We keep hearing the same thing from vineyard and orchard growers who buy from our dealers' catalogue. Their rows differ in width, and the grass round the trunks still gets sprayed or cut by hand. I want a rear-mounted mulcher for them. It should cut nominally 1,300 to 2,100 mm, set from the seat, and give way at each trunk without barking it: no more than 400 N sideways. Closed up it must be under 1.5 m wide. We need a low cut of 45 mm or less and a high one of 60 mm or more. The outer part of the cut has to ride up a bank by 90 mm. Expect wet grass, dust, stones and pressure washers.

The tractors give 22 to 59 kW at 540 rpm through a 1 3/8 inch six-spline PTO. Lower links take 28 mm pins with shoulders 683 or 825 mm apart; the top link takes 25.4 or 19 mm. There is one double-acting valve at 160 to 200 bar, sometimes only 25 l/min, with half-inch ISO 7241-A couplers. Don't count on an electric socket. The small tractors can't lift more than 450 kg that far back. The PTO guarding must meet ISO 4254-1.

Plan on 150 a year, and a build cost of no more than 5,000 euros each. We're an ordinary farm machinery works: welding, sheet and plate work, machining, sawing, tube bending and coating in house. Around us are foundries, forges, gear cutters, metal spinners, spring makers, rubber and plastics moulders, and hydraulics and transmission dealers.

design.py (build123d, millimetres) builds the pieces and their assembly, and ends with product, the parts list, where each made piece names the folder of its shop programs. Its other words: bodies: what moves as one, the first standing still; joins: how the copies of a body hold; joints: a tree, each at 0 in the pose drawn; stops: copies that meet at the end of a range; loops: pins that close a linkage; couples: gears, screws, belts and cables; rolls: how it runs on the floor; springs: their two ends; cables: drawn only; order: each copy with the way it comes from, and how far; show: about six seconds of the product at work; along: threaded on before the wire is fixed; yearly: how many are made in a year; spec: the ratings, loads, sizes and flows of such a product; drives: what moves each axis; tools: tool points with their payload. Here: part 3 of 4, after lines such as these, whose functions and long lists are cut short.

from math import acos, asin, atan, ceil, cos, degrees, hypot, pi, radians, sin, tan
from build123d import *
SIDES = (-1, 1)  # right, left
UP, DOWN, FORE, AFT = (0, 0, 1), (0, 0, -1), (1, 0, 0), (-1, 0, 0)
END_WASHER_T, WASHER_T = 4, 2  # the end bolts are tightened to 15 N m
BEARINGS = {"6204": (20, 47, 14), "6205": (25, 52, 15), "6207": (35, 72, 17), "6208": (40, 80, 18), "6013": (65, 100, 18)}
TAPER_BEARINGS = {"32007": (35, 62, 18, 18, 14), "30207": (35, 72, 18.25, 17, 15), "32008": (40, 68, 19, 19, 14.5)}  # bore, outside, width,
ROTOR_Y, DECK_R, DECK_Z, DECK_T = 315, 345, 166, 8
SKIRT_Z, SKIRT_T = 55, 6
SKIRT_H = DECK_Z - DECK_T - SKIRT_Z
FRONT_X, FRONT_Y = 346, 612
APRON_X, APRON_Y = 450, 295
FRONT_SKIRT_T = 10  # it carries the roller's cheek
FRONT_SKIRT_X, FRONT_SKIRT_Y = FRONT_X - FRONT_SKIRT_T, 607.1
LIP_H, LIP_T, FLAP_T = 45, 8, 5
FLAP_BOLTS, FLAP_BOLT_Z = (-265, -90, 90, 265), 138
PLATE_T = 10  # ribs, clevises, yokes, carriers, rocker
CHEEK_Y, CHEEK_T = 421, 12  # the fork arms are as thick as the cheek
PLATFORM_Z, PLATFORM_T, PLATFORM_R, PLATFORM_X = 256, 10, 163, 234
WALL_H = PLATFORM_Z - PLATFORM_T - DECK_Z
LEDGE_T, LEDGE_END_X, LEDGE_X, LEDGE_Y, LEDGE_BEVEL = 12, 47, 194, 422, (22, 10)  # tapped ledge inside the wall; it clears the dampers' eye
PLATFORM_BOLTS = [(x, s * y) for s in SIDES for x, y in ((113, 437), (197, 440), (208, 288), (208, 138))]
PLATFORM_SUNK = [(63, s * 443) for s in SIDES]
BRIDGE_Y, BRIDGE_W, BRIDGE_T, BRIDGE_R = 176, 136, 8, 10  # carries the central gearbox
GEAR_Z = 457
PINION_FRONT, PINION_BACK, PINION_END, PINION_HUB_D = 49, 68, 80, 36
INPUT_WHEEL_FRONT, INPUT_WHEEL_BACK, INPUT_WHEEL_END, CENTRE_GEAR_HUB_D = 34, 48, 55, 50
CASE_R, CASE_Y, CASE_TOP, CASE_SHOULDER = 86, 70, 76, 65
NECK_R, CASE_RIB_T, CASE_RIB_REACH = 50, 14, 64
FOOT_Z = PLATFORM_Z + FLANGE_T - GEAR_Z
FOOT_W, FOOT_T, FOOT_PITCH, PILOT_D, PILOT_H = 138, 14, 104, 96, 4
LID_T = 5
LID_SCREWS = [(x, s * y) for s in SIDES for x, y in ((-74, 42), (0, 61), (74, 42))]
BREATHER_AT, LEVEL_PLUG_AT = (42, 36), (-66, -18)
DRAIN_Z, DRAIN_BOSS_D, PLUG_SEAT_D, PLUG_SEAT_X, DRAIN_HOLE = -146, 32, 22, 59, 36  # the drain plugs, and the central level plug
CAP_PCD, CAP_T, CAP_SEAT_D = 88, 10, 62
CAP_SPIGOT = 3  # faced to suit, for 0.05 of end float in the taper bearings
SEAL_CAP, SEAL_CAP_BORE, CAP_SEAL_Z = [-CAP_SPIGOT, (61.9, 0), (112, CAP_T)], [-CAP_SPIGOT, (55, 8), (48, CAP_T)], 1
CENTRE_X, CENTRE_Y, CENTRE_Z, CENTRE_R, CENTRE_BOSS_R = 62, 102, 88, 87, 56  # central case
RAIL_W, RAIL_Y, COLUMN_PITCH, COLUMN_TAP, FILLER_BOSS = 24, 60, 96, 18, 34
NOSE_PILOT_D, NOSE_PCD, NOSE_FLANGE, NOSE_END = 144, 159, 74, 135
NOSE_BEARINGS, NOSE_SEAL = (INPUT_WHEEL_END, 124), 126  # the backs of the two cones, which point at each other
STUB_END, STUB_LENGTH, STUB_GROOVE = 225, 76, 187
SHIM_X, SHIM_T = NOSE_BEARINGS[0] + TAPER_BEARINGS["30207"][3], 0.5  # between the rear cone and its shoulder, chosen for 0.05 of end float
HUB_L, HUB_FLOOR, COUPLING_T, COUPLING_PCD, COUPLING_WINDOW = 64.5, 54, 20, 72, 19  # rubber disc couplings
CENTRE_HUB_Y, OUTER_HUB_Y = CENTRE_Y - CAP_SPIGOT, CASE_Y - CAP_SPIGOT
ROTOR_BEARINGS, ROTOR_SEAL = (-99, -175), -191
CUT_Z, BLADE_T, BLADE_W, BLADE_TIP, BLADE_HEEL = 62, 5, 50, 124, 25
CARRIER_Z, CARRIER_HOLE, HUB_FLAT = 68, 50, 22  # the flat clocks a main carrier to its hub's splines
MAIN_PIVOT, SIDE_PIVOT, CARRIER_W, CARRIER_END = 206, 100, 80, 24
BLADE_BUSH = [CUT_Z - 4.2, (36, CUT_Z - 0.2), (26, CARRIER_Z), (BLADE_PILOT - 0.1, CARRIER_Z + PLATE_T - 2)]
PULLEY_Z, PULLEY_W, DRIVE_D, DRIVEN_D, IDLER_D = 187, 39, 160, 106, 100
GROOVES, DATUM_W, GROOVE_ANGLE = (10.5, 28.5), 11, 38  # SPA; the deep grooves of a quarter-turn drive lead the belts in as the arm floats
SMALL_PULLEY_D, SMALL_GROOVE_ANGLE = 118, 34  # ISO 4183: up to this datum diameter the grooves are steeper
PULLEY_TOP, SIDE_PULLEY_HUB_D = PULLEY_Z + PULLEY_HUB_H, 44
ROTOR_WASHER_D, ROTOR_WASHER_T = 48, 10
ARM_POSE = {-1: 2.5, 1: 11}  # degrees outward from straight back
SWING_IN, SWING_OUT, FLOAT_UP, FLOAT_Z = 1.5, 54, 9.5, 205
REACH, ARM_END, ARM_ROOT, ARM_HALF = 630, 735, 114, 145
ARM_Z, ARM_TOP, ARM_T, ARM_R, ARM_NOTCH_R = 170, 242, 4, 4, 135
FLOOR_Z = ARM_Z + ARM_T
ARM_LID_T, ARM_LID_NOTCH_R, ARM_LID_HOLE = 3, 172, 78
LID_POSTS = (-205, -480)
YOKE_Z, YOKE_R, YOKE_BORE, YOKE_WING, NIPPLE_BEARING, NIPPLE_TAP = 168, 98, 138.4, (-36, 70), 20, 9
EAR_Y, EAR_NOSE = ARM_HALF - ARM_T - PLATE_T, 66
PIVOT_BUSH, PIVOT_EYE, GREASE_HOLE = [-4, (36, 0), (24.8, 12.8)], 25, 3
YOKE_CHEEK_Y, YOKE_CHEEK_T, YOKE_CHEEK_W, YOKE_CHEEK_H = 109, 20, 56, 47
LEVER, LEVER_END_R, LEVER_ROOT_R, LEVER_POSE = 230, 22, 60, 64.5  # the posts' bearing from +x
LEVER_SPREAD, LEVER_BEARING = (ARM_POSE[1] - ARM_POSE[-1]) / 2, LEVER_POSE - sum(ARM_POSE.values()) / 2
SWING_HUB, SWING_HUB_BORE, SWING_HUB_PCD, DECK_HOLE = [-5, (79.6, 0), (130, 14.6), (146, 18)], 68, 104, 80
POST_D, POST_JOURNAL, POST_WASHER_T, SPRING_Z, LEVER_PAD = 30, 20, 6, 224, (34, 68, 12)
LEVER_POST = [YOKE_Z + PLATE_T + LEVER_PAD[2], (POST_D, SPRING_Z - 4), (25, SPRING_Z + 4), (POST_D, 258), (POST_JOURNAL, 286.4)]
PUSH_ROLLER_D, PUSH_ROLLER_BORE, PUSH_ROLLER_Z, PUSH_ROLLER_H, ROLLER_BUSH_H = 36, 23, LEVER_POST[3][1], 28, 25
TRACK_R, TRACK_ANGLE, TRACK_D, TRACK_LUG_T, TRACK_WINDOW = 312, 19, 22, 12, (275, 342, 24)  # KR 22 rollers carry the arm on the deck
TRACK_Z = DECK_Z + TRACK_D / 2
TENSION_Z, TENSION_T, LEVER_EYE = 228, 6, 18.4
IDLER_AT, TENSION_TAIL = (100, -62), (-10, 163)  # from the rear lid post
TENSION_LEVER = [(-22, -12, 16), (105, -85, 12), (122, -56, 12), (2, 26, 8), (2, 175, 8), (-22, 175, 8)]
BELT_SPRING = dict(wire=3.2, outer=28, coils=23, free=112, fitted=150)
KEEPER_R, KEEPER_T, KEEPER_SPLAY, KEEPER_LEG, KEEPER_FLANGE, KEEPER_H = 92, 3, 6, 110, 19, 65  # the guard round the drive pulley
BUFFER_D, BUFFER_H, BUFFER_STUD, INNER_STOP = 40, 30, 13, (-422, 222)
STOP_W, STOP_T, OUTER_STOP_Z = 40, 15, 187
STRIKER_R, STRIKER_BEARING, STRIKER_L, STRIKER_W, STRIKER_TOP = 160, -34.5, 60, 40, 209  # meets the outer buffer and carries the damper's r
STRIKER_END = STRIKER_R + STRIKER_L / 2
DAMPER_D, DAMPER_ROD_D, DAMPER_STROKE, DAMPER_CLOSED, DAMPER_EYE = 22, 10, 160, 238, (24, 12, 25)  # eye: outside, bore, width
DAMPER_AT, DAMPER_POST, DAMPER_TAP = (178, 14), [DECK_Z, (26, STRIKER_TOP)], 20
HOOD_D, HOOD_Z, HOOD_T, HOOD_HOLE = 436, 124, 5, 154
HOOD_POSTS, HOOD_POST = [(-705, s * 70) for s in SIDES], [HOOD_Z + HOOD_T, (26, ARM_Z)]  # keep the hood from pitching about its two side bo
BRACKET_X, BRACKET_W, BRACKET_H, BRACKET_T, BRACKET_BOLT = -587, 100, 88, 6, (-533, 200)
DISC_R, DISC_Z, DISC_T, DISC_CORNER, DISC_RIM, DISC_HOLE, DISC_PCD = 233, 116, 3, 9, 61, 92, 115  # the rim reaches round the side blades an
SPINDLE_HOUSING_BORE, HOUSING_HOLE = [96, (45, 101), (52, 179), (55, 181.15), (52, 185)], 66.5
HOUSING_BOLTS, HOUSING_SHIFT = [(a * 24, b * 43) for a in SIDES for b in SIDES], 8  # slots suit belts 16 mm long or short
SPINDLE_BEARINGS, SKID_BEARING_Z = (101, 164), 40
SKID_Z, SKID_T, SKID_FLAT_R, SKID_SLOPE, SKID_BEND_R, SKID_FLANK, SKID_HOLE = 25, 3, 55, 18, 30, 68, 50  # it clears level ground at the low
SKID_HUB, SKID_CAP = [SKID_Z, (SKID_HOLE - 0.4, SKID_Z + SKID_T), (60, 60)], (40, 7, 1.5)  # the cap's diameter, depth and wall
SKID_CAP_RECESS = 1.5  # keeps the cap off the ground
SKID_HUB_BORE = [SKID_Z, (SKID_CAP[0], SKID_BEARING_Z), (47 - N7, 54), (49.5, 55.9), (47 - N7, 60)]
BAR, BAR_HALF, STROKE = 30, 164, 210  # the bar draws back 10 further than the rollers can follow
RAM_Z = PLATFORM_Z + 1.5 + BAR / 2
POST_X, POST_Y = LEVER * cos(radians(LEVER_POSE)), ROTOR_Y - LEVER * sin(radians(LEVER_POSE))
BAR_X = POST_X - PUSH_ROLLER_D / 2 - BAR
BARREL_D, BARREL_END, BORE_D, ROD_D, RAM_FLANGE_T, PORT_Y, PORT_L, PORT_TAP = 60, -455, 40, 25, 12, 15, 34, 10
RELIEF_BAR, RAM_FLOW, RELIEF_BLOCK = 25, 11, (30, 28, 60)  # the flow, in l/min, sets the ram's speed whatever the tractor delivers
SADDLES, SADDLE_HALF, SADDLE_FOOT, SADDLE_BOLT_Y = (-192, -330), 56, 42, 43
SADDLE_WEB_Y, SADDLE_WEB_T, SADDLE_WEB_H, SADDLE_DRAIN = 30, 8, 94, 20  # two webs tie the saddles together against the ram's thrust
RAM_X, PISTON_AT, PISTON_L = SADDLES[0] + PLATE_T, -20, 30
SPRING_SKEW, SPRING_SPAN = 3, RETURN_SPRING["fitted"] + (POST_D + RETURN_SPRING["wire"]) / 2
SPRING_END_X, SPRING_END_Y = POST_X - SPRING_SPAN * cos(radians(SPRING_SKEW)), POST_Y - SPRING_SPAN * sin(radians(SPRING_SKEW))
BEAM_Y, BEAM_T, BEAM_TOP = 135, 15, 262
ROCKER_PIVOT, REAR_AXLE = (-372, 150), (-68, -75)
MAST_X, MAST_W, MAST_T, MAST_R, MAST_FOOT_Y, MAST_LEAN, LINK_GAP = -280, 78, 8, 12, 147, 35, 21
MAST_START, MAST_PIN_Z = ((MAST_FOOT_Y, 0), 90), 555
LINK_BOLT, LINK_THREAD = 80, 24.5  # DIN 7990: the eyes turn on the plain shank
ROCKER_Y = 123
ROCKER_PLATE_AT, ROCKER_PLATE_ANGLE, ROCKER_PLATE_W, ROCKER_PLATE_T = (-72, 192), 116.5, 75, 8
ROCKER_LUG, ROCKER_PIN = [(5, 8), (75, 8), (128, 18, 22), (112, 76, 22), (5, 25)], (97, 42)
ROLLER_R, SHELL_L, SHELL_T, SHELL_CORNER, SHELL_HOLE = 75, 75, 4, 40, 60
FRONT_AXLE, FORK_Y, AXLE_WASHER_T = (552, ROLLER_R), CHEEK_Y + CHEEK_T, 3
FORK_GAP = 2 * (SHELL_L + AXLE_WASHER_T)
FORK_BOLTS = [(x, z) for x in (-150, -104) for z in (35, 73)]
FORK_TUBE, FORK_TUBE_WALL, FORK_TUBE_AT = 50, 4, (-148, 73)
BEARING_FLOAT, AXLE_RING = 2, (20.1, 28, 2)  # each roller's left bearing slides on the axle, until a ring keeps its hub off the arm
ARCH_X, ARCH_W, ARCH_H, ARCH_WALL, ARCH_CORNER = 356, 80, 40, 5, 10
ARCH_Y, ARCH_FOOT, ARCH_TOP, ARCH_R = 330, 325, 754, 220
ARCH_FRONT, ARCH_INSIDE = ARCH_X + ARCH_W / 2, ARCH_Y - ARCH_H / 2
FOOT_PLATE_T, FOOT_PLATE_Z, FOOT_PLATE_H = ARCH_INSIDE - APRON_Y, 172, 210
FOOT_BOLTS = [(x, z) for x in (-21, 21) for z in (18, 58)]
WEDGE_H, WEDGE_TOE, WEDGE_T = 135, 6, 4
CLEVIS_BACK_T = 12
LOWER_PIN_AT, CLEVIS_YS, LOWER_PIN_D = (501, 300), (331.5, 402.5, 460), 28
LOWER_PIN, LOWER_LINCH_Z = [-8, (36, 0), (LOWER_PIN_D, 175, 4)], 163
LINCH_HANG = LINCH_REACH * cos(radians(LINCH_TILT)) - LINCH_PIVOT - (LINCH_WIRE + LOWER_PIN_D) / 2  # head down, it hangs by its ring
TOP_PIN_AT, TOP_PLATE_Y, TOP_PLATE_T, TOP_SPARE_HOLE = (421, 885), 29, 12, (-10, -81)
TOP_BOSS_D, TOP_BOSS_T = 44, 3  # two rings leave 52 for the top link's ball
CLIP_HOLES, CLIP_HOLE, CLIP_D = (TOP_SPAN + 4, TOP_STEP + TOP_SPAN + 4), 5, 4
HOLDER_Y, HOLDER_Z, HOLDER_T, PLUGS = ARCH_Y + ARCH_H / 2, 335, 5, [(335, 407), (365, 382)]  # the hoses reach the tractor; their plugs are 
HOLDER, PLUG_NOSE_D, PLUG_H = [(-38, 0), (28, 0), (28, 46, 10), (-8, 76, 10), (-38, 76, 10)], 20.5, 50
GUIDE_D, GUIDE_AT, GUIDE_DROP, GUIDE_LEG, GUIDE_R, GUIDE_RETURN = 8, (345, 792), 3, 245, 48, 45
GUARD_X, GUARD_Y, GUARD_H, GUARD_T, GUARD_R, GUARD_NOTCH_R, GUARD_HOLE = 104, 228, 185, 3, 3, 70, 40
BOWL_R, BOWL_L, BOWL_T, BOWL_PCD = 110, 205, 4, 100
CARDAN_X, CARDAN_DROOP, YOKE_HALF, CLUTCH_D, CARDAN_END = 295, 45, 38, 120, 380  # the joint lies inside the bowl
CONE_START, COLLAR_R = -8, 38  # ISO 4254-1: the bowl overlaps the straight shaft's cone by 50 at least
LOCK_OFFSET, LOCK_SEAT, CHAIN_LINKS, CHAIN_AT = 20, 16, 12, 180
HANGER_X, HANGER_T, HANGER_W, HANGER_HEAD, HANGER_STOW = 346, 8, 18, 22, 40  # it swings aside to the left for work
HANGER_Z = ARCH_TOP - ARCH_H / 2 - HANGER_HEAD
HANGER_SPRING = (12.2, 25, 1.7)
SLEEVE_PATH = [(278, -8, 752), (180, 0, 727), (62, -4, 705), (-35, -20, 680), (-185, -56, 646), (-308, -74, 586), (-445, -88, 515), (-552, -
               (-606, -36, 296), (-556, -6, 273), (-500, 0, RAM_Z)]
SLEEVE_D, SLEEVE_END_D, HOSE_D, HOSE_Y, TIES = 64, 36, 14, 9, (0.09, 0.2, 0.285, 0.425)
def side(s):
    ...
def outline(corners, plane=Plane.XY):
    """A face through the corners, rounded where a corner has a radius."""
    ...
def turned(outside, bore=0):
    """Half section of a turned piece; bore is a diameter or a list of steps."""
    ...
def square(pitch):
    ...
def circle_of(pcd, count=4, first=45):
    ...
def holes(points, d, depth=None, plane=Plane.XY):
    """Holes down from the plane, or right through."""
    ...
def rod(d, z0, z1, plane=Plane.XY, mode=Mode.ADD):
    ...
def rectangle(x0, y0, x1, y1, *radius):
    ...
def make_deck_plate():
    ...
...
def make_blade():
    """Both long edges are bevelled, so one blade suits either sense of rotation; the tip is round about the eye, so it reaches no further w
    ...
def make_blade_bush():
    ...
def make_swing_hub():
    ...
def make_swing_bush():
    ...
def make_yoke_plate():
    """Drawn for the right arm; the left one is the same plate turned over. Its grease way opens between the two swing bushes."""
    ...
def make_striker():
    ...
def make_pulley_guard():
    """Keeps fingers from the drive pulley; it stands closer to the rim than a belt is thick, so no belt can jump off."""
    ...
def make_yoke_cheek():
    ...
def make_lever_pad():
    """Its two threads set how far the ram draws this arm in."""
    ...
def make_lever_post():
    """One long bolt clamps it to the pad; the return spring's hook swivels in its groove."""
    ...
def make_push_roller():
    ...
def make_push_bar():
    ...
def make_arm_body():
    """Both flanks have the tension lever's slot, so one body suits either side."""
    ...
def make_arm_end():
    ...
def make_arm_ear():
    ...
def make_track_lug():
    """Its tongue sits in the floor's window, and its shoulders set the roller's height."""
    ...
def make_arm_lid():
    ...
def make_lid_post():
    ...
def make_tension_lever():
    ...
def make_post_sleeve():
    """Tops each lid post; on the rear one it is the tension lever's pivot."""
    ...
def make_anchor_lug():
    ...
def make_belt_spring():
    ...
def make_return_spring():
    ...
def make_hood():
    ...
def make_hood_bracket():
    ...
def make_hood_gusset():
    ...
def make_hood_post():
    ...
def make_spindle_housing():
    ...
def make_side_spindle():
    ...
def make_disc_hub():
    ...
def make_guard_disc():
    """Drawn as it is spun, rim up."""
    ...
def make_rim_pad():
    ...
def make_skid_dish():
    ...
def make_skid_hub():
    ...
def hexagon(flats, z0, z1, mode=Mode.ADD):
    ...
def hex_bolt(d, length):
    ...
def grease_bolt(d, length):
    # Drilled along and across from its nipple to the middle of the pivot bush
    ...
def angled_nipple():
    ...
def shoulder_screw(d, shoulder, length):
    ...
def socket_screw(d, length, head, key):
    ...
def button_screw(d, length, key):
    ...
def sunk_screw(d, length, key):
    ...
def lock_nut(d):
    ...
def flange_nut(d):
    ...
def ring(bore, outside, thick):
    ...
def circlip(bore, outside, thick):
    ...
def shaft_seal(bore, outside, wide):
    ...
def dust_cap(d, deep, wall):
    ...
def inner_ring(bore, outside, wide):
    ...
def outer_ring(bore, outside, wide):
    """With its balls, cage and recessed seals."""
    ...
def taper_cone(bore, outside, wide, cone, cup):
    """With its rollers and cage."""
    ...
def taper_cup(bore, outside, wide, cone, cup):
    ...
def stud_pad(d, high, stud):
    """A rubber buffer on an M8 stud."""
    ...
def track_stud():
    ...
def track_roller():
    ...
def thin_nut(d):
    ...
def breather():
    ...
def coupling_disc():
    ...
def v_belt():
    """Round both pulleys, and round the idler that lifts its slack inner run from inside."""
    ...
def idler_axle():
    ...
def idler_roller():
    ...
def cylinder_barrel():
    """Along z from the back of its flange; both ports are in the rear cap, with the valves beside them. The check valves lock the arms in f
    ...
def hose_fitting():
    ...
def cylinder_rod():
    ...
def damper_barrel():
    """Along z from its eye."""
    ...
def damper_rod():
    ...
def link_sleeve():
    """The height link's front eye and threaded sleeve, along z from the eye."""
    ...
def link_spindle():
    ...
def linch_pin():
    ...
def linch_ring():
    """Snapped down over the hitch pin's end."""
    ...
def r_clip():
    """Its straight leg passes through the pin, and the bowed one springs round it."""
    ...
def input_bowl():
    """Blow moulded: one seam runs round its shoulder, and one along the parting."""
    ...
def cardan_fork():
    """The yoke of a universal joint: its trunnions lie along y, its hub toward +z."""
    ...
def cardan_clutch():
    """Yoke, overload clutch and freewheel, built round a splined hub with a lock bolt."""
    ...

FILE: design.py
def cardan_cross():
    with BuildPart() as p:
        Box(24, 24, 24)
        for plane in (Plane.XZ, Plane.YZ):
            rod(20, 10.1 - YOKE_HALF, YOKE_HALF - 10.1, plane)
            rod(16, -YOKE_HALF, YOKE_HALF, plane)
    return p.part


def cardan_tube():
    with BuildPart() as p:
        cardan_fork()
        revolve(turned([60, (50, 125), (42, 135), (50, 150), (40, CARDAN_END)], [60, (0, 150), (32, CARDAN_END)]), Axis.Z)
    return p.part


def cardan_guard():
    """Ribbed cone, bearing collar and tube."""
    ribs, end = [(r - k, CONE_START + 12 * k + z) for k in range(7) for r, z in ((70, 0), (76, 6))], CARDAN_END - 15
    inside = [(27, end), (27, 134.9), (21.1, 134.9), (21.1, 125.1), (30, 125.1), (30, 80), (60, 74), (68, CONE_START)]
    with BuildPart() as p:
        revolve(outline([*ribs, (63, 78), (42, 84), (COLLAR_R, 90), (COLLAR_R, CHAIN_AT - 14), (31, CHAIN_AT - 8), (31, end), *inside], Plane.XZ), Axis.Z)
        extrude(outline(rectangle(36, CHAIN_AT - 19, 47, CHAIN_AT + 6, 3), Plane.YZ), 1.5, both=True)  # lug for the chain
        holes([(41.4, CHAIN_AT)], 3.1, 4, Plane.YZ.offset(2))
    return p.part


def chain_link():
    with BuildPart() as p:
        with BuildLine():
            FilletPolyline(*rectangle(-11.6, -4.4, 11.6, 4.4), radius=4.2, close=True)
        with BuildSketch(Plane.YZ), Locations((4.4, 0)):
            Circle(1.5)
        sweep()
    return p.part


def hose_plug():
    """ISO 7241-A half-inch plug, nose down."""
    with BuildPart() as p:
        revolve(turned([-24, (PLUG_NOSE_D, -14), (18, -9), (PLUG_NOSE_D, 0)]), Axis.Z)
        hexagon(27, 0, 20)
        rod(19, 20, PLUG_H)
    return p.part


def sleeve_section(share):
    """Plane and diameter of the hose sleeve at that share of its path; it ends short of the ports, where the hoses part."""
    path = Edge.make_spline([Vector(*point) for point in SLEEVE_PATH])
    taper = min(max((share - 0.55) / 0.25, 0), 1)
    along = path % share
    return Plane(path @ share, Vector(0, 1, 0) - along * along.Y, along), SLEEVE_D + (SLEEVE_END_D - SLEEVE_D) * taper


def hose_sleeve():
    sections = [sleeve_section(k / 36) for k in range(35)]
    skins = [Solid.make_loft([Wire.make_circle(d / 2 - wall, plane) for plane, d in sections]) for wall in (0, 2)]
    rims = [Face(Wire.make_circle(d / 2, plane), [Wire.make_circle(d / 2 - 2, plane)]) for plane, d in (sections[0], sections[-1])]
    with BuildPart() as p:
        add(Solid(Shell([*(skin.faces().sort_by(SortBy.AREA)[-1] for skin in skins), *rims])).fix())
    return p.part


# ---- Places

FLIP = Rot(180, 0, 0)


def at(point, z_dir, x_dir=FORE):
    return Location(Plane(point, x_dir, z_dir))


def lift(z):
    return Pos(0, 0, z)


def upright(x, z, y, thick, s):
    """A plate that stands fore and aft, from y outward on side s."""
    return Pos(x, s * (y + thick / 2) + thick / 2, z) * Rot(90, 0, 0)


def across(x, thick, y, z, s=1):
    """A plate that stands across the machine, its own x pointing to side s."""
    return at((x + thick * (s < 0), s * y, z), (s, 0, 0), side(s))


def lying(x, y, z, thick, s):
    """A flat plate, turned over for s = -1."""
    return Pos(x, s * y, z + thick * (s < 0)) * Rot(90 - 90 * s, 0, 0)


def spot(place, *point):
    return (place * Pos(*point)).position


def way(place, direction=UP):
    return spot(place, *direction) - place.position


CENTRE = lift(GEAR_Z)
NOSE_AT, INPUT_AT = CENTRE * at((0, 0, 0), FORE, side(1)), CENTRE * at((0, 0, 0), FORE, UP)
AXES = {s: Pos(0, s * ROTOR_Y, 0) for s in SIDES}
CASES = {s: AXES[s] * CENTRE * Rot(0, 0, 90 + 90 * s) for s in SIDES}
ROTORS = [AXES[s] * CENTRE * Rot(0, 0, 45 + 45 * s) for s in SIDES]
INBOARD = [AXES[s] * CENTRE * at((0, 0, 0), side(-s), AFT) for s in SIDES]
OUTBOARD = [CENTRE * at((0, 0, 0), side(s)) for s in SIDES]
BLIND_CAPS = [a * FLIP * lift(CASE_Y) for a in INBOARD]
SEAL_CAPS = [a * lift(CASE_Y) for a in INBOARD] + [a * lift(CENTRE_Y) for a in OUTBOARD]

HUBS = [a * lift(OUTER_HUB_Y) for a in INBOARD] + [a * lift(CENTRE_HUB_Y) for a in OUTBOARD]
CAP_BEARINGS = [cap * lift(-CAP_SPIGOT - TAPER_BEARINGS["32007"][2]) for cap in SEAL_CAPS + BLIND_CAPS]
INPUT_BEARINGS = [INPUT_AT * lift(NOSE_BEARINGS[0]), INPUT_AT * lift(NOSE_BEARINGS[1]) * FLIP]
LEVEL_PLUGS = [case * at((LEVEL_PLUG_AT[0], -CASE_Y, LEVEL_PLUG_AT[1]), side(-1)) for case in CASES.values()] + [CENTRE * at((-PLUG_SEAT_X, 0, LEVEL_PLUG_AT[1]), AFT, UP)]
DRAIN_PLUGS = [case * at((0, CASE_RIB_REACH, DRAIN_Z), side(1)) for case in CASES.values()] + [CENTRE * lift(-CENTRE_Z) * FLIP]
ARMS = {s: AXES[s] * Rot(0, 0, -s * ARM_POSE[s]) for s in SIDES}
HEADS = [arm * Pos(-REACH, 0, 0) for arm in ARMS.values()]
TRACKS = [arm * Rot(0, 0, -e * TRACK_ANGLE) * at((-TRACK_R, 0, TRACK_Z), FORE, side(1)) for arm in ARMS.values() for e in SIDES]
STRIKERS = [ARMS[s] * Rot(0, 0, -s * STRIKER_BEARING) * Pos(STRIKER_R, 0, YOKE_Z + PLATE_T) for s in SIDES]
OUTER_STOPS = [AXES[s] * Rot(0, 0, -s * (SWING_OUT + STRIKER_BEARING)) * at((STRIKER_END - BUFFER_D / 2, -s * (STRIKER_W / 2 + BUFFER_H), OUTER_STOP_Z), side(-s), (s, 0, 0)) for s in SIDES]
DAMPER_Z = STRIKER_TOP + DAMPER_EYE[2] / 2
DAMPER_PINS = [(Vector(DAMPER_AT[0], s * DAMPER_AT[1], DAMPER_Z), Vector(striker.position.X, striker.position.Y, DAMPER_Z)) for s, striker in zip(SIDES, STRIKERS)]
DAMPER_WAYS = [(moving - fixed).normalized() for fixed, moving in DAMPER_PINS]
NIPPLES = [ARMS[s] * Rot(0, 0, -s * NIPPLE_BEARING) * across(YOKE_R, 0, 0, YOKE_Z + PLATE_T / 2) for s in SIDES]
LEVERS = {s: ARMS[s] * Pos(LID_POSTS[1], 0, 0) for s in SIDES}
IDLERS = [LEVERS[s] * Pos(IDLER_AT[0], s * IDLER_AT[1], PULLEY_Z) for s in SIDES]
BELT_SPRING_X = LID_POSTS[1] + TENSION_LEVER[4][0] + BELT_SPRING["wire"] / 2
BELT_SPRINGS = [ARMS[s] * at((BELT_SPRING_X, s * TENSION_TAIL[1], TENSION_Z + TENSION_T / 2), FORE, UP) for s in SIDES]
RETURN_SPRINGS = [at((SPRING_END_X, s * SPRING_END_Y, SPRING_Z), Vector(FORE).rotate(Axis.Z, s * SPRING_SKEW), UP) for s in SIDES]
CARRIERS = [(a * lift(-GEAR_Z), MAIN_PIVOT) for a in ROTORS] + [(head, SIDE_PIVOT) for head in HEADS]
BLADES = [place * Rot(0, 0, a) * Pos(pivot, 0, 0) for place, pivot in CARRIERS for a in (0, 180)]
SMALL_ENDS = [*(a * lift(-PINION_FRONT) for a in ROTORS), *(head * lift(PULLEY_TOP) for head in HEADS), *(head * lift(SKID_BEARING_Z) * FLIP for head in HEADS)]
BIG_ENDS = [*(hub * lift(HUB_FLOOR) for hub in HUBS), INPUT_AT * lift(INPUT_WHEEL_FRONT) * FLIP]
SHAFT_ENDS = SMALL_ENDS + BIG_ENDS
COVER_SCREWS = [arm * Pos(x, 0, ARM_TOP + ARM_LID_T) for arm in ARMS.values() for x in LID_POSTS] + [CENTRE * Pos(x, y, CENTRE_Z + GUARD_T) for x, y in square(COLUMN_PITCH)]
SOFT_SEATS = [across(APRON_X + FLAP_T, 0, y, FLAP_BOLT_Z) for y in FLAP_BOLTS] + [NOSE_AT * Pos(x, y, NOSE_END + BOWL_T) for x, y in circle_of(BOWL_PCD)]
ROLLERS = [*((Vector(FRONT_AXLE[0], s * (FORK_Y + CHEEK_T + FORK_GAP / 2), FRONT_AXLE[1]), SHELL_L) for s in SIDES),
           (Vector(ROCKER_PIVOT[0] + REAR_AXLE[0], 0, ROCKER_PIVOT[1] + REAR_AXLE[1]), ROCKER_Y - AXLE_WASHER_T)]
ROLLER_ENDS = [at(middle + Vector(0, e * half, 0), side(-e)) for middle, half in ROLLERS for e in SIDES]
PIVOTS = [arm * at((0, e * (YOKE_CHEEK_Y + YOKE_CHEEK_T + PIVOT_BUSH[2][1]), FLOAT_Z), side(-e)) for arm in ARMS.values() for e in SIDES]
PIVOTS += [at((ROCKER_PIVOT[0], s * (BEAM_Y - PIVOT_BUSH[2][1]), ROCKER_PIVOT[1]), side(s)) for s in SIDES]
ROCKER_TOP = Pos(ROCKER_PIVOT[0] + ROCKER_PLATE_AT[0], 0, ROCKER_PIVOT[1] + ROCKER_PLATE_AT[1]) * Rot(0, -ROCKER_PLATE_ANGLE, 0)
LINK_PINS = [Vector(MAST_X, 0, MAST_PIN_Z), spot(ROCKER_TOP, ROCKER_PIN[0], 0, ROCKER_PIN[1])]
LINK_WAY = (LINK_PINS[1] - LINK_PINS[0]).normalized()
LOWER_PINS = [at((LOWER_PIN_AT[0], y, LOWER_PIN_AT[1]), side(-1)) for y in (-CLEVIS_YS[0], CLEVIS_YS[2] + PLATE_T)]
TOP_PIN_PLACE = at((TOP_PIN_AT[0], TOP_PLATE_Y + TOP_PLATE_T, TOP_PIN_AT[1]), side(-1))
LINCH_PINS = [pin * Rot(0, 0, 180) * Pos(0, LINCH_HANG, LOWER_LINCH_Z) for pin in LOWER_PINS]
RAM = at((RAM_X, 0, RAM_Z), FORE, side(1))
CLUTCH = at((CARDAN_X, 0, GEAR_Z), AFT, side(1))
CARDAN = Pos(CARDAN_X, 0, GEAR_Z) * Rot(0, 90 + CARDAN_DROOP, 0)
HANGER_AT = across(HANGER_X, HANGER_T, 0, HANGER_Z)
DECK_UNDER, PLATFORM_UNDER = DECK_Z - DECK_T, PLATFORM_Z - PLATFORM_T

if __name__ == "__main__":
    def copies(piece, places):
        return [place * piece for place in places]

    inner = {size: inner_ring(*sizes) for size, sizes in BEARINGS.items()} | {size: taper_cone(*sizes) for size, sizes in TAPER_BEARINGS.items()}
    outer = {size: outer_ring(*sizes) for size, sizes in BEARINGS.items()} | {size: taper_cup(*sizes) for size, sizes in TAPER_BEARINGS.items()}
    assembly = Compound(children=[
        lift(DECK_UNDER) * make_deck_plate(),  # Deck plate-1
        *copies(make_skirt(), [at((0, 0, SKIRT_Z + SKIRT_H / 2), FORE, side(s)) for s in SIDES]),  # Skirt
        *copies(make_front_skirt(), [across(FRONT_SKIRT_X, FRONT_SKIRT_T, (FRONT_SKIRT_Y + APRON_Y) / 2, SKIRT_Z, s) for s in SIDES]),  # Front skirt
        *copies(make_apron_side(), [upright(FRONT_SKIRT_X, SKIRT_Z, APRON_Y - SKIRT_T, SKIRT_T, s) for s in SIDES]),  # Apron side
        across(APRON_X - LIP_T, LIP_T, 0, DECK_UNDER) * make_front_lip(),  # Front lip-1
        across(-DECK_R, SKIRT_T, 0, 0) * make_rear_lip(),  # Rear lip-1
        across(APRON_X, FLAP_T, 0, FLAP_BOLT_Z) * make_front_flap(),  # Front flap-1
        *copies(ring(8.4, 24, WASHER_T), SOFT_SEATS),  # Wide washer
        *copies(hex_bolt(8, 16), [seat * lift(WASHER_T) for seat in SOFT_SEATS[:4]]),  # Flap bolt
        *copies(make_deck_cheek(), [upright(FRONT_X, SKIRT_Z, CHEEK_Y, CHEEK_T, s) for s in SIDES]),  # Deck cheek
        *copies(make_deck_rib(), [upright(PLATFORM_X, DECK_Z, APRON_Y - PLATE_T, PLATE_T, s) for s in SIDES]),  # Deck rib
        across(0, 0, 0, DECK_Z + WALL_H / 2) * make_platform_wall(),  # Platform wall-1
        lift(PLATFORM_UNDER - LEDGE_T) * make_ledge(),  # Ledge-1
        *copies(make_cylinder_saddle(), [across(x, PLATE_T, 0, RAM_Z) for x in SADDLES]),  # Cylinder saddle
        *copies(make_saddle_web(), [upright(SADDLES[1] + PLATE_T, DECK_Z, SADDLE_WEB_Y, SADDLE_WEB_T, s) for s in SIDES]),  # Saddle web
        *copies(make_stop_lug(), OUTER_STOPS),  # Stop lug
        *copies(make_damper_post(), [Pos(DAMPER_AT[0], s * DAMPER_AT[1], 0) for s in SIDES]),  # Damper post
        lift(SPRING_Z - PLATE_T / 2) * make_spring_anchor(),  # Spring anchor-1
        *copies(make_rear_beam(), [upright(*ROCKER_PIVOT, BEAM_Y, BEAM_T, s) for s in SIDES]),  # Rear beam
        *copies(make_mast_leg(), [at((MAST_X, 0, BEAM_TOP), UP, side(s)) for s in SIDES]),  # Mast leg
        *copies(stud_pad(BUFFER_D, BUFFER_H, BUFFER_STUD), [a * FLIP for a in OUTER_STOPS] + [at((INNER_STOP[0], s * (BEAM_Y + BEAM_T), INNER_STOP[1]), side(s)) for s in SIDES]),  # Buffer

        lift(PLATFORM_UNDER) * make_platform(),  # Platform-1
        *copies(make_gearbox_flange(), [a * lift(PLATFORM_Z) for a in AXES.values()]),  # Gearbox flange
        lift(PLATFORM_Z) * Rot(0, 0, 90) * make_bridge(),  # Bridge-1
        *copies(hex_bolt(12, 25), [Pos(x, y, PLATFORM_Z) for x, y in PLATFORM_BOLTS]),  # Platform bolt
        *copies(sunk_screw(12, 25, 8), [Pos(x, y, PLATFORM_Z) for x, y in PLATFORM_SUNK]),  # Platform screw

        *copies(make_inner_fork_arm(), [upright(*FRONT_AXLE, FORK_Y, CHEEK_T, s) for s in SIDES]),  # Inner fork arm
        *copies(make_outer_fork_arm(), [upright(*FRONT_AXLE, FORK_Y + CHEEK_T + FORK_GAP, CHEEK_T, s) for s in SIDES]),  # Outer fork arm
        *copies(make_fork_tube(), [at(middle + Vector(FORK_TUBE_AT[0], 0, FORK_TUBE_AT[1]), side(1)) for middle, _ in ROLLERS[:2]]),  # Fork tube
        *copies(hex_bolt(12, 25), [at((FRONT_AXLE[0] + x, s * CHEEK_Y, FRONT_AXLE[1] + z), side(-s)) for s in SIDES for x, z in FORK_BOLTS]),  # Fork bolt
        *copies(make_roller_shell(), ROLLER_ENDS),  # Roller shell
        *copies(make_roller_hub(), ROLLER_ENDS),  # Roller hub
        at(ROLLERS[2][0], side(1)) * make_rear_roller_tube(),  # Rear roller tube-1
        *copies(inner["6204"], ROLLER_ENDS + [head * lift(SKID_BEARING_Z) for head in HEADS]),  # Bearing 6204 inner ring
        *copies(outer["6204"], ROLLER_ENDS + [head * lift(SKID_BEARING_Z) for head in HEADS]),  # Bearing 6204 outer ring
        *copies(make_front_axle(), [at(middle, side(1)) for middle, _ in ROLLERS[:2]]),  # Front axle
        at(ROLLERS[2][0], side(1)) * make_rear_axle(),  # Rear axle-1
        *copies(ring(21, 37, AXLE_WASHER_T), [end * FLIP for end in ROLLER_ENDS[::2]]),  # Axle washer
        *copies(ring(*AXLE_RING), [end * lift(-AXLE_WASHER_T) for end in ROLLER_ENDS[1::2]]),  # Axle ring
        *copies(hex_bolt(12, 30), [end * FLIP * lift(AXLE_WASHER_T + plate) for end, plate in zip(ROLLER_ENDS, 4 * [CHEEK_T] + 2 * [PLATE_T])]),  # Axle bolt
        *copies(make_rocker_leg(), [upright(*ROCKER_PIVOT, ROCKER_Y, PLATE_T, s) for s in SIDES]),  # Rocker leg
        ROCKER_TOP * make_rocker_plate(),  # Rocker plate-1
        *copies(make_rocker_lug(), [ROCKER_TOP * upright(0, 0, LINK_GAP, MAST_T, s) for s in SIDES]),  # Rocker lug
        *copies(make_pivot_bush(), PIVOTS),  # Pivot bush
        *copies(grease_bolt(16, 35), [pivot * lift(PIVOT_BUSH[0]) * FLIP for pivot in PIVOTS]),  # Pivot bolt
        at(LINK_PINS[0], LINK_WAY, LINK_WAY.rotate(Axis.Y, 90)) * link_sleeve(),  # Height link sleeve-1
        at(LINK_PINS[1], -LINK_WAY, LINK_WAY.rotate(Axis.Y, 90)) * link_spindle(),  # Height link spindle-1
        *copies(hex_bolt(16, LINK_BOLT), [at(pin + Vector(0, -LINK_GAP - MAST_T, 0), side(-1)) for pin in LINK_PINS]),  # Link bolt
        *copies(lock_nut(16), [at(pin + Vector(0, LINK_GAP + MAST_T, 0), side(1)) for pin in LINK_PINS]),  # Link nut

        Pos(ARCH_X, 0, ARCH_FOOT) * make_arch(),  # Arch-1
        *copies(make_foot_plate(), [upright(ARCH_X, FOOT_PLATE_Z, APRON_Y, FOOT_PLATE_T, s) for s in SIDES]),  # Foot plate
        *copies(make_foot_gusset(), [across(ARCH_FRONT - ARCH_W, WEDGE_T, ARCH_INSIDE, ARCH_FOOT, s) for s in SIDES]),  # Foot gusset
        *copies(make_foot_cap(), [at((ARCH_X + (WEDGE_T - CLEVIS_BACK_T) / 2, s * (ARCH_INSIDE + WEDGE_TOE), ARCH_FOOT - WEDGE_H),
                                     (0, -s * WEDGE_H, ARCH_H - WEDGE_TOE), (0, s * (ARCH_H - WEDGE_TOE), WEDGE_H)) for s in SIDES]),  # Foot cap
        *copies(make_clevis_back(), [across(ARCH_FRONT - CLEVIS_BACK_T, CLEVIS_BACK_T, ARCH_INSIDE, ARCH_FOOT, s) for s in SIDES]),  # Clevis back
        *copies(make_clevis_plate(), [upright(*LOWER_PIN_AT, y, PLATE_T, s) for s in SIDES for y in CLEVIS_YS]),  # Clevis plate
        *copies(make_top_plate(), [upright(*TOP_PIN_AT, TOP_PLATE_Y, TOP_PLATE_T, s) for s in SIDES]),  # Top plate
        *copies(make_top_boss(), [upright(*TOP_PIN_AT, TOP_PLATE_Y - TOP_BOSS_T, TOP_BOSS_T, s) for s in SIDES]),  # Top boss
        Pos(ARCH_X, HOLDER_Y, HOLDER_Z) * make_plug_holder(),  # Plug holder-1
        at((GUIDE_AT[0], -TOP_PLATE_Y - TOP_PLATE_T - GUIDE_D / 2, GUIDE_AT[1]), side(-1), AFT) * Rot(0, 0, GUIDE_DROP) * make_hose_guide(),  # Hose guide-1
        HANGER_AT * lift(-HANGER_T) * make_hanger_lug(),  # Hanger lug-1
        HANGER_AT * make_shaft_hanger(),  # Shaft hanger-1
        HANGER_AT * lift(-HANGER_T) * FLIP * hex_bolt(12, 35),  # Hanger bolt-1
        HANGER_AT * lift(HANGER_T) * ring(*HANGER_SPRING),  # Hanger spring-1
        HANGER_AT * lift(HANGER_T + HANGER_SPRING[2]) * lock_nut(12),  # Hanger nut-1
        *copies(hex_bolt(16, 25), [at((ARCH_X + x, s * (APRON_Y - PLATE_T), FOOT_PLATE_Z + z), side(-s)) for s in SIDES for x, z in FOOT_BOLTS]),  # Headstock bolt
        *copies(make_lower_hitch_pin(), LOWER_PINS),  # Lower hitch pin
        TOP_PIN_PLACE * make_top_hitch_pin(),  # Top hitch pin-1
        *copies(linch_pin(), LINCH_PINS),  # Linch pin
        *copies(linch_ring(), LINCH_PINS),  # Linch pin ring
        TOP_PIN_PLACE * lift(CLIP_HOLES[0]) * Rot(0, 0, 180) * r_clip(),  # Top pin clip-1
        *copies(hose_plug(), [Pos(x, y, HOLDER_Z + HOLDER_T) for x, y in PLUGS]),  # Hose plug
        Location() * hose_sleeve(),  # Hose sleeve-1
        *copies(ring(SLEEVE_D, SLEEVE_D + 3, 5), [Location(sleeve_section(share)[0]) * lift(-2.5) for share in TIES]),  # Cable tie

        *copies(make_outer_gear_case(), CASES.values()),  # Outer gear case
        CENTRE * make_centre_gear_case(),  # Centre gear case-1
        *copies(hex_bolt(12, 50), [a * Pos(x, y, PLATFORM_UNDER) * FLIP for a in AXES.values() for x, y in square(FOOT_PITCH)]),  # Foot bolt
        *copies(lock_nut(12), [a * CENTRE * Pos(x, y, FOOT_Z + FOOT_T) for a in AXES.values() for x, y in square(FOOT_PITCH)]),  # Foot nut
        *copies(hex_bolt(10, 20), [CENTRE * Pos(x, y, -CENTRE_Z - BRIDGE_T) * FLIP for x, y in square(COLUMN_PITCH)]),  # Bridge bolt
        NOSE_AT * make_input_nose(),  # Input nose-1
        *copies(socket_screw(8, 25, 13, 6), [NOSE_AT * Pos(x, y, NOSE_FLANGE) for x, y in circle_of(NOSE_PCD, 6, 30)]),  # Nose screw
        *copies(make_case_lid(), [case * lift(CASE_TOP) for case in CASES.values()]),  # Case lid
        *copies(button_screw(6, 16, 4), [case * Pos(x, y, CASE_TOP + LID_T) for case in CASES.values() for x, y in LID_SCREWS]),  # Case lid screw
        *copies(breather(), [case * Pos(*BREATHER_AT, CASE_TOP + LID_T) for case in CASES.values()]),  # Breather
        *copies(hex_bolt(10, 12), LEVEL_PLUGS),  # Level plug
        *copies(hex_bolt(10, 12), DRAIN_PLUGS),  # Drain plug
        CENTRE * lift(CENTRE_Z) * hex_bolt(16, 12),  # Filler plug-1
        *copies(make_blind_cap(), BLIND_CAPS),  # Blind cap
        *copies(make_seal_cap(), SEAL_CAPS),  # Seal cap
        *copies(sunk_screw(8, 20, 5), [cap * Pos(x, y, CAP_T) for cap in SEAL_CAPS + BLIND_CAPS for x, y in circle_of(CAP_PCD)]),  # Cap screw
        *copies(shaft_seal(45, 55, 7), [cap * lift(CAP_SEAL_Z) for cap in SEAL_CAPS]),  # Shaft seal
        NOSE_AT * lift(NOSE_SEAL) * shaft_seal(50, 68, 8),  # Input seal-1
        *copies(shaft_seal(40, 80, 10), [a * lift(ROTOR_SEAL + 10) * FLIP for a in ROTORS]),  # Rotor seal
        *copies(make_bevel_wheel(), [AXES[s] * CENTRE * at((0, 0, 0), side(s), DOWN) for s in SIDES]),  # Bevel wheel
        *copies(make_bevel_pinion(), ROTORS),  # Bevel pinion
        NOSE_AT * FLIP * make_input_wheel(),  # Input wheel-1
        OUTBOARD[1] * make_cross_pinion(),  # Cross pinion-1
        INPUT_AT * make_input_shaft(),  # Input shaft-1
        OUTBOARD[0] * make_cross_shaft(),  # Cross shaft-1
        *copies(make_wheel_shaft(), INBOARD),  # Wheel shaft
        *copies(make_rotor_shaft(), ROTORS),  # Rotor shaft
        *copies(inner["32007"], CAP_BEARINGS),  # Bearing 32007 inner ring
        *copies(outer["32007"], CAP_BEARINGS),  # Bearing 32007 outer ring
        INPUT_BEARINGS[0] * inner["30207"],  # Bearing 30207 inner ring-1
        INPUT_BEARINGS[0] * outer["30207"],  # Bearing 30207 outer ring-1
        INPUT_AT * lift(SHIM_X) * ring(35.1, 45, SHIM_T),  # Input shim-1
        INPUT_BEARINGS[1] * inner["32008"],  # Bearing 32008 inner ring-1
        INPUT_BEARINGS[1] * outer["32008"],  # Bearing 32008 outer ring-1
        *copies(inner["6207"], [a * lift(ROTOR_BEARINGS[0]) for a in ROTORS]),  # Bearing 6207 inner ring
        *copies(outer["6207"], [a * lift(ROTOR_BEARINGS[0]) for a in ROTORS]),  # Bearing 6207 outer ring
        *copies(inner["6208"], [a * lift(ROTOR_BEARINGS[1]) for a in ROTORS]),  # Bearing 6208 inner ring
        *copies(outer["6208"], [a * lift(ROTOR_BEARINGS[1]) for a in ROTORS]),  # Bearing 6208 outer ring
        *copies(circlip(70, 83.5, 2.5), [a * lift(ROTOR_BEARINGS[1]) * FLIP for a in ROTORS]),  # Circlip 80
        *copies(make_coupling_hub(), HUBS),  # Coupling hub
        *copies(coupling_disc(), [hub * lift(HUB_L) for hub in HUBS[2:]]),  # Coupling disc
        *copies(socket_screw(10, 30, 16, 8), [hub * Pos(x, y, HUB_L + COUPLING_T) for hub in HUBS for x, y in circle_of(COUPLING_PCD, 3, 0)]),  # Coupling screw
        *copies(ring(10.5, 28, END_WASHER_T), SMALL_ENDS),  # End washer
        *copies(ring(10.5, 40, END_WASHER_T), BIG_ENDS),  # Wheel washer
        *copies(hex_bolt(10, 20), [end * lift(END_WASHER_T) for end in SHAFT_ENDS]),  # End bolt
        CENTRE * make_shaft_guard(),  # Shaft guard-1
        *copies(ring(10.5, 40, 2), COVER_SCREWS),  # Cover washer
        *copies(hex_bolt(10, 35), [place * lift(2) for place in COVER_SCREWS[:4]]),  # Lid bolt
        *copies(hex_bolt(10, 20), [place * lift(2) for place in COVER_SCREWS[4:]]),  # Guard bolt
        NOSE_AT * lift(NOSE_END) * input_bowl(),  # Input bowl-1
        *copies(hex_bolt(8, 16), [seat * lift(WASHER_T) for seat in SOFT_SEATS[4:]]),  # Bowl bolt
        CLUTCH * cardan_clutch(),  # Cardan clutch-1
        CLUTCH * at((LOCK_SEAT, LOCK_OFFSET, CARDAN_X - STUB_GROOVE), FORE, UP) * socket_screw(10, 40, 16, 8),  # Clutch lock screw-1
        CLUTCH * cardan_cross(),  # Cardan cross-1
        CARDAN * cardan_tube(),  # Cardan tube-1
        CARDAN * cardan_guard(),  # Cardan guard-1
        *copies(chain_link(), [CARDAN * Rot(0, 0, 360 * k / CHAIN_LINKS) * Pos(0, 37, CHAIN_AT) * Rot(90 * (k % 2), 0, 0) for k in range(CHAIN_LINKS)]),  # Chain link

        *copies(make_drive_pulley(), [a * lift(PULLEY_Z - GEAR_Z) for a in ROTORS]),  # Drive pulley
        *copies(make_main_hub(), [a * lift(-GEAR_Z) for a in ROTORS]),  # Main hub
        *copies(make_main_carrier(), [place * lift(CARRIER_Z) for place, _ in CARRIERS[:2]]),  # Main carrier
        *copies(make_rotor_washer(), [a * lift(CARRIER_Z) * FLIP for a in AXES.values()]),  # Rotor washer
        *copies(hex_bolt(12, 30), [a * lift(CARRIER_Z - ROTOR_WASHER_T) * FLIP for a in AXES.values()]),  # Rotor bolt
        *copies(make_blade(), [place * lift(CUT_Z) for place in BLADES]),  # Blade
        *copies(make_blade_bush(), BLADES),  # Blade bush
        *copies(hex_bolt(12, 40), [place * lift(BLADE_BUSH[0]) * FLIP for place in BLADES]),  # Blade bolt
        *copies(flange_nut(12), [place * lift(CARRIER_Z + PLATE_T) for place in BLADES]),  # Blade nut

        *copies(make_swing_hub(), [a * lift(DECK_Z) for a in AXES.values()]),  # Swing hub
        *copies(hex_bolt(10, 25), [a * Pos(x, y, DECK_UNDER) * FLIP for a in AXES.values() for x, y in circle_of(SWING_HUB_PCD)]),  # Swing hub bolt
        *copies(make_swing_bush(), [a * lying(0, 0, YOKE_Z, PLATE_T, e) for a in AXES.values() for e in SIDES]),  # Swing bush
        *copies(make_yoke_plate(), [ARMS[s] * lying(0, 0, YOKE_Z, PLATE_T, -s) for s in SIDES]),  # Yoke plate
        *copies(make_yoke_cheek(), [arm * upright(0, FLOAT_Z, YOKE_CHEEK_Y, YOKE_CHEEK_T, e) for arm in ARMS.values() for e in SIDES]),  # Yoke cheek
        *copies(make_striker(), STRIKERS),  # Striker
        *copies(make_pulley_guard(), [arm * lift(YOKE_Z + PLATE_T + KEEPER_H / 2) * Rot(-90, 0, 0) for arm in ARMS.values()]),  # Pulley guard
        *copies(angled_nipple(), NIPPLES),  # Grease nipple
        *copies(make_lever_pad(), [ARMS[s] * Rot(0, 0, -s * LEVER_BEARING) * Pos(LEVER * cos(radians(LEVER_SPREAD)), 0, YOKE_Z + PLATE_T) for s in SIDES]),  # Lever pad
        *copies(make_lever_post(), [Pos(POST_X, s * POST_Y, 0) for s in SIDES]),  # Lever post
        *copies(make_push_roller(), [Pos(POST_X, s * POST_Y, PUSH_ROLLER_Z) for s in SIDES]),  # Push roller

        *copies(ring(POST_JOURNAL + 0.08, PUSH_ROLLER_BORE + 0.04, ROLLER_BUSH_H), [Pos(POST_X, s * POST_Y, PUSH_ROLLER_Z + 1.5) for s in SIDES]),  # Roller bush
        *copies(ring(13, 30, POST_WASHER_T), [Pos(POST_X, s * POST_Y, LEVER_POST[-1][1]) for s in SIDES]),  # Post washer
        *copies(hex_bolt(12, 120), [Pos(POST_X, s * POST_Y, LEVER_POST[-1][1] + POST_WASHER_T) for s in SIDES]),  # Post bolt
        *copies(make_return_spring(), RETURN_SPRINGS),  # Return spring
        *copies(damper_barrel(), [at(pins[0], along, along.rotate(Axis.Z, 90)) for pins, along in zip(DAMPER_PINS, DAMPER_WAYS)]),  # Damper barrel
        *copies(damper_rod(), [at(pins[1], -along, along.rotate(Axis.Z, 90)) for pins, along in zip(DAMPER_PINS, DAMPER_WAYS)]),  # Damper rod
        *copies(shoulder_screw(10, *DAMPER_EYE[1:]), [Pos(pin.X, pin.Y, STRIKER_TOP) for pins in DAMPER_PINS for pin in pins]),  # Damper screw
        RAM * cylinder_barrel(),  # Cylinder barrel-1
        RAM * cylinder_rod(),  # Cylinder rod-1
        *copies(hose_fitting(), [at((BARREL_END, s * PORT_Y, RAM_Z), AFT, UP) for s in SIDES]),  # Hose fitting
        *copies(hex_bolt(10, 25), [RAM * Pos(s * SADDLE_BOLT_Y, 0, RAM_FLANGE_T) for s in SIDES]),  # Cylinder bolt
        at((BAR_X + BAR / 2, 0, RAM_Z), side(1)) * make_push_bar(),  # Push bar-1
        across(BAR_X + BAR, 0, 0, RAM_Z) * hex_bolt(12, 50),  # Push bar bolt-1

        *copies(make_arm_body(), [arm * lift(ARM_Z) * Rot(0, 0, 90) for arm in ARMS.values()]),  # Arm body
        *copies(make_arm_end(), [arm * across(-ARM_END, ARM_T, 0, FLOOR_Z) for arm in ARMS.values()]),  # Arm end
        *copies(make_arm_ear(), [arm * upright(0, FLOAT_Z, EAR_Y, PLATE_T, e) for arm in ARMS.values() for e in SIDES]),  # Arm ear
        *copies(make_lid_post(), [arm * Pos(x, 0, 0) for arm in ARMS.values() for x in LID_POSTS]),  # Lid post
        *copies(make_arm_lid(), [arm * lift(ARM_TOP) for arm in ARMS.values()]),  # Arm lid
        *copies(make_track_lug(), [place * lift(-TRACK_LUG_T) for place in TRACKS]),  # Track lug
        *copies(track_stud(), TRACKS),  # Track stud
        *copies(track_roller(), TRACKS),  # Track roller
        *copies(thin_nut(10), [place * lift(-TRACK_LUG_T) * FLIP for place in TRACKS]),  # Track nut
        *copies(make_tension_lever(), [LEVERS[s] * lying(0, 0, TENSION_Z, TENSION_T, s) for s in SIDES]),  # Tension lever
        *copies(make_post_sleeve(), [arm * Pos(x, 0, 0) for arm in ARMS.values() for x in LID_POSTS]),  # Post sleeve
        *copies(idler_axle(), IDLERS),  # Idler axle
        *copies(idler_roller(), IDLERS),  # Idler roller
        *copies(hex_bolt(10, 35), [place * lift(TENSION_Z + TENSION_T - PULLEY_Z) for place in IDLERS]),  # Idler bolt
        *copies(make_belt_spring(), BELT_SPRINGS),  # Belt spring
        *copies(make_anchor_lug(), [ARMS[s] * lying(BELT_SPRING_X + BELT_SPRING["fitted"] + BELT_SPRING["wire"] / 2, ARM_HALF, TENSION_Z, TENSION_T, s) for s in SIDES]),  # Anchor lug
        *copies(v_belt(), [ARMS[s] * lying(0, 0, PULLEY_Z + z, 0, s) for s in SIDES for z in GROOVES]),  # V-belt

        *copies(make_hood(), [head * lift(HOOD_Z) for head in HEADS]),  # Hood
        *copies(make_hood_bracket(), [arm * upright(BRACKET_X, HOOD_Z + HOOD_T, ARM_HALF, BRACKET_T, e) for arm in ARMS.values() for e in SIDES]),  # Hood bracket
        *copies(make_hood_gusset(), [arm * across(BRACKET_X, BRACKET_T, ARM_HALF + BRACKET_T, HOOD_Z + HOOD_T, e) for arm in ARMS.values() for e in SIDES]),  # Hood gusset
        *copies(make_hood_post(), [arm * Pos(x, y, 0) for arm in ARMS.values() for x, y in HOOD_POSTS]),  # Hood post
        *copies(hex_bolt(10, 20), [arm * Pos(x, y, FLOOR_Z) for arm in ARMS.values() for x, y in HOOD_POSTS]),  # Hood post bolt
        *copies(hex_bolt(12, 30), [arm * at((BRACKET_BOLT[0], e * (ARM_HALF + BRACKET_T), BRACKET_BOLT[1]), side(e)) for arm in ARMS.values() for e in SIDES]),  # Hood bolt
        *copies(lock_nut(12), [arm * at((BRACKET_BOLT[0], e * (ARM_HALF - ARM_T), BRACKET_BOLT[1]), side(-e)) for arm in ARMS.values() for e in SIDES]),  # Hood nut
        *copies(make_spindle_housing(), HEADS),  # Spindle housing
        *copies(ring(10.5, 20, WASHER_T), [head * Pos(x, y, FLOOR_Z) for head in HEADS for x, y in HOUSING_BOLTS]),  # Housing washer
        *copies(hex_bolt(10, 16), [head * Pos(x, y, FLOOR_Z + WASHER_T) for head in HEADS for x, y in HOUSING_BOLTS]),  # Housing bolt
        *copies(make_side_spindle(), HEADS),  # Side spindle
        *copies(inner["6205"], [head * lift(z) for head in HEADS for z in SPINDLE_BEARINGS]),  # Bearing 6205 inner ring
        *copies(outer["6205"], [head * lift(z) for head in HEADS for z in SPINDLE_BEARINGS]),  # Bearing 6205 outer ring
        *copies(circlip(46, 55, 2), [head * lift(SPINDLE_HOUSING_BORE[2][1]) for head in HEADS]),  # Circlip 52
        *copies(make_side_pulley(), [head * lift(PULLEY_Z) for head in HEADS]),  # Side pulley
        *copies(make_side_hub(), HEADS),  # Side hub
        *copies(make_side_carrier(), [head * lift(CARRIER_Z) for head in HEADS]),  # Side carrier
        *copies(inner["6013"], [head * lift(DISC_Z) for head in HEADS]),  # Bearing 6013 inner ring
        *copies(outer["6013"], [head * lift(DISC_Z) for head in HEADS]),  # Bearing 6013 outer ring
        *copies(circlip(62, 74, 2.5), [head * lift(DISC_Z) * FLIP for head in HEADS]),  # Circlip 65
        *copies(make_disc_hub(), HEADS),  # Disc hub
        *copies(make_guard_disc(), [head * lift(DISC_Z) * FLIP for head in HEADS]),  # Guard disc
        *copies(hex_bolt(8, 16), [head * Pos(x, y, DISC_Z - DISC_T) * FLIP for head in HEADS for x, y in circle_of(DISC_PCD)]),  # Disc bolt
        *copies(make_rim_pad(), [head * lift(DISC_Z) for head in HEADS]),  # Rim pad
        *copies(make_skid_hub(), HEADS),  # Skid hub
        *copies(make_skid_dish(), [head * lift(SKID_Z) for head in HEADS]),  # Skid dish
        *copies(dust_cap(*SKID_CAP), [head * lift(SKID_Z + SKID_CAP_RECESS) for head in HEADS]),  # Skid cap
        *copies(circlip(41, 49.5, 1.75), [head * lift(SKID_HUB_BORE[2][1]) for head in HEADS]),  # Circlip 47
    ])


# ---- Product

RED, ORANGE, ZINC, BARE = "#d8202a paint", "#f7941e paint", "zinc steel", "steel"
S235, S355, DC01, C45, CRMO, IRON = "mild steel S235", "structural steel S355", "steel DC01", "steel C45", "alloy steel 42CrMo4", "cast iron"
MADE = [
    (S355, RED, "Deck plate, Front skirt, Apron side, Front lip, Rear lip, Deck cheek, Deck rib, Ledge, Cylinder saddle, Saddle web, Stop lug, Damper post, Spring anchor, Rear beam, Platform, Gearbox flange, "
                "Inner fork arm, Outer fork arm, Fork tube, Roller hub, Rocker leg, Rocker plate, Rocker lug, Case lid, Main hub, Main carrier, Side hub, Side carrier, Yoke plate, "
                "Yoke cheek, Lever pad, Track lug, Arm end, Arm ear, Lid post, Tension lever, Anchor lug, Hood, Hood bracket, Hood gusset, Hood post, Spindle housing, Disc hub, Skid hub, Skirt"),
    (S235, RED, "Platform wall, Mast leg, Bridge, Arm body, Pulley guard, Striker"),
    (S235, BARE, "Rear roller tube"),
    (S355, ORANGE, "Foot plate, Foot gusset, Foot cap, Clevis back, Clevis plate, Top plate, Top boss, Hanger lug, Plug holder, Push bar"),
    (S235, ORANGE, "Arch, Shaft guard, Arm lid"),
    ("stainless steel 304", "stainless steel", "Hose guide"),
    (S355, ZINC, "Shaft hanger"),
    (DC01, BARE, "Roller shell"),
    (DC01, RED, "Guard disc, Skid dish"),
    (C45, ZINC, "Front axle, Rear axle, Pivot bush, Lower hitch pin, Top hitch pin, Coupling hub, Swing hub, Lever post, Push roller, Post sleeve"),
    (CRMO, BARE, "Input shaft, Cross shaft, Wheel shaft, Rotor shaft, Side spindle, Blade bush, Rotor washer"),
    ("wear steel 450 HB", "black paint", "Blade"),
    ("case-hardening steel 16MnCr5", BARE, "Bevel wheel, Bevel pinion, Input wheel, Cross pinion"),
    (IRON, RED, "Outer gear case, Centre gear case, Input nose, Blind cap, Seal cap, Drive pulley, Side pulley"),
    ("phosphor bronze", "bronze", "Swing bush"),
    ("spring steel", ZINC, "Return spring, Belt spring"),
    ("rubber EPDM", "#6c7074 rubber", "Rim pad"),
    ("rubber EPDM", "black rubber", "Front flap"),
]
# Bolts are class 8.8, those of blades and headstock 10.9, the link's 5.6. Pivot bolts, damper screws, track nuts and the clutch's lock screw are set with liquid thread locker;
# the gearboxes' caps, lids, nose, plugs and coupling splines are set with liquid sealant
STANDARD = {
    "Flap bolt": "ISO4017 M8x16", "Fork bolt": "ISO4017 M12x25", "Axle washer": "ISO7089 M20", "Link nut": "ISO7040 M16",
    "Headstock bolt": "ISO4017 M16x25", "Nose screw": "ISO4762 M8x25", "Coupling screw": "ISO4762 M10x30", "End bolt": "ISO4017 M10x20", "Guard bolt": "ISO4017 M10x20", "Lid bolt": "ISO4017 M10x35",
    "Bowl bolt": "ISO4017 M8x16", "Clutch lock screw": "ISO4762 M10x40", "Rotor bolt": "ISO4017 M12x30", "Blade bolt": "ISO4017 M12x40",
    "Swing hub bolt": "ISO4017 M10x25", "Post bolt": "ISO4017 M12x120", "Cylinder bolt": "ISO4017 M10x25", "Push bar bolt": "ISO4017 M12x50", "Track nut": "ISO4035 M10x1",
    "Idler bolt": "ISO4017 M10x35", "Hood nut": "ISO7040 M12", "Housing bolt": "ISO4017 M10x16", "Disc bolt": "ISO4017 M8x16", "Bridge bolt": "ISO4017 M10x20",
    "Housing washer": "ISO7089 M10", "Hood post bolt": "ISO4017 M10x20", "Hanger bolt": "ISO4017 M12x35", "Hanger nut": "ISO7040 M12",
}
PAINTED_OVER = {
    "Platform bolt": "ISO4017 M12x25", "Platform screw": "ISO10642 M12x25", "Axle bolt": "ISO4017 M12x30", "Case lid screw": "ISO7380 M6x16",
    "Cap screw": "ISO10642 M8x20", "Hood bolt": "ISO4017 M12x30", "Foot bolt": "ISO4017 M12x50", "Foot nut": "ISO7040 M12",
}
# These screws stand in tapped holes: they are bought with adhesive on their threads, and are renewed once undone
THREAD_LOCK = " with thread lock, pre-coated to DIN 267-27"
PRE_COATED = ("Flap bolt, Fork bolt, Headstock bolt, Nose screw, Coupling screw, End bolt, Guard bolt, Lid bolt, Bowl bolt, Rotor bolt, Swing hub bolt, Post bolt, Cylinder bolt, Push bar bolt, "
              "Idler bolt, Housing bolt, Disc bolt, Bridge bolt, Hood post bolt, Platform bolt, Platform screw, Axle bolt, Case lid screw, Cap screw, Foot bolt").split(", ")
BEARING_GRAMS = {"6204": 106, "6205": 128, "6207": 290, "6208": 370, "6013": 440}
TAPER_GRAMS = {"32007": 220, "30207": 320, "32008": 270}
SEALED = ("6204", "6205", "6013")  # the others run in the gear oil
CYLINDER = (f"double-acting hydraulic cylinder 40/25x{STROKE}, front flange, 200 bar, with a flow control valve of {RAM_FLOW} l/min, "
            f"pilot-operated check valves and a cross-port relief set to {RELIEF_BAR} bar")
DAMPER = f"hydraulic damper {DAMPER_D}/{DAMPER_ROD_D}x{DAMPER_STROKE} with two eyes, 130 mm/s at 800 N in compression, free in extension"
IDLER = f"idler pulley {IDLER_D} with two deep SPA grooves of {SMALL_GROOVE_ANGLE} degrees, on sealed ball bearings"
CARDAN_HALF = ("cardan shaft with 600 N m overload clutch and freewheel; its tractor half, with a quick-release 1 3/8 inch six-spline yoke, "
               "guard and chain, is packed loose")


def bought(name, finish, material="steel", **more):
    return {"bought": name, "finish": finish, "material": material, **more}


def thread(male, d, pitch, start, end):
    return [{"male": male, "d": d, "pitch": pitch, "from": start, "to": end}]


pieces = {
    **{name: {"folder": name.lower().replace(" ", "_"), "material": material, "finish": finish} for material, finish, names in MADE for name in names.split(", ")},
    **{name: {"bought": size + THREAD_LOCK * (name in PRE_COATED)} for name, size in STANDARD.items()},
    **{name: {"bought": size + THREAD_LOCK * (name in PRE_COATED), "finish": RED} for name, size in PAINTED_OVER.items()},
    **{f"Bearing {size} {which} ring": bought("ball bearing {} {}x{}x{}".format(size, *BEARINGS[size]) + ", sealed 2RS" * (size in SEALED), BARE, grams=round(grams * share))
       for size, grams in BEARING_GRAMS.items() for which, share in (("inner", 0.3), ("outer", 0.7))},
    **{f"Bearing {size} {which} ring": bought("taper roller bearing {} {}x{}x{}".format(size, *TAPER_BEARINGS[size]), BARE, grams=round(grams * share))
       for size, grams in TAPER_GRAMS.items() for which, share in (("inner", 0.65), ("outer", 0.35))},
    **{f"Circlip {d}": bought(f"circlip DIN {471 if d == 65 else 472} {d}", "blackened steel", "spring steel", flexible=True) for d in (47, 52, 65, 80)},
    "End washer": bought("hardened washer DIN 6340 M10", ZINC),
    "Pivot bolt": bought("greasable hexagon bolt M16x35 with nipple and cross hole", RED, threads=thread(True, 16, 2, [0, 0, 0], [0, 0, -35])),
    "Link bolt": bought(f"hexagon bolt DIN 7990 M16x{LINK_BOLT}, plain shank", ZINC, threads=thread(True, 16, 2, [0, 0, LINK_THREAD - LINK_BOLT], [0, 0, -LINK_BOLT])),
    "Grease nipple": bought("grease nipple DIN 71412 B M6, 45 degrees", ZINC, threads=thread(True, 6, 1, [0, 0, 0], [0, 0, -5.5])),
    "Damper screw": bought("shoulder screw ISO 7379 12x25 M10", "blackened steel", threads=thread(True, 10, 1.5, [0, 0, 0], [0, 0, -16])),
    "Roller bush": bought("PTFE-lined dry bush ISO 3547 20x23x25", "bronze"),
    "Hanger spring": bought("disc spring DIN 2093 A25, 25x12.2x1.5, pressed from 2.05 to 1.7 high, 1.9 kN", ZINC, "spring steel"),
    "Skid cap": bought("rubber-cased end cover VK 40x7", "black rubber", "rubber NBR"),  # goes in by hand, so no press works through the skid's bearing
    "Blade nut": bought("all-metal flange lock nut ISO 7044 M12, class 10", ZINC, threads=thread(False, 12, 1.75, [0, 0, 0], [0, 0, 12])),
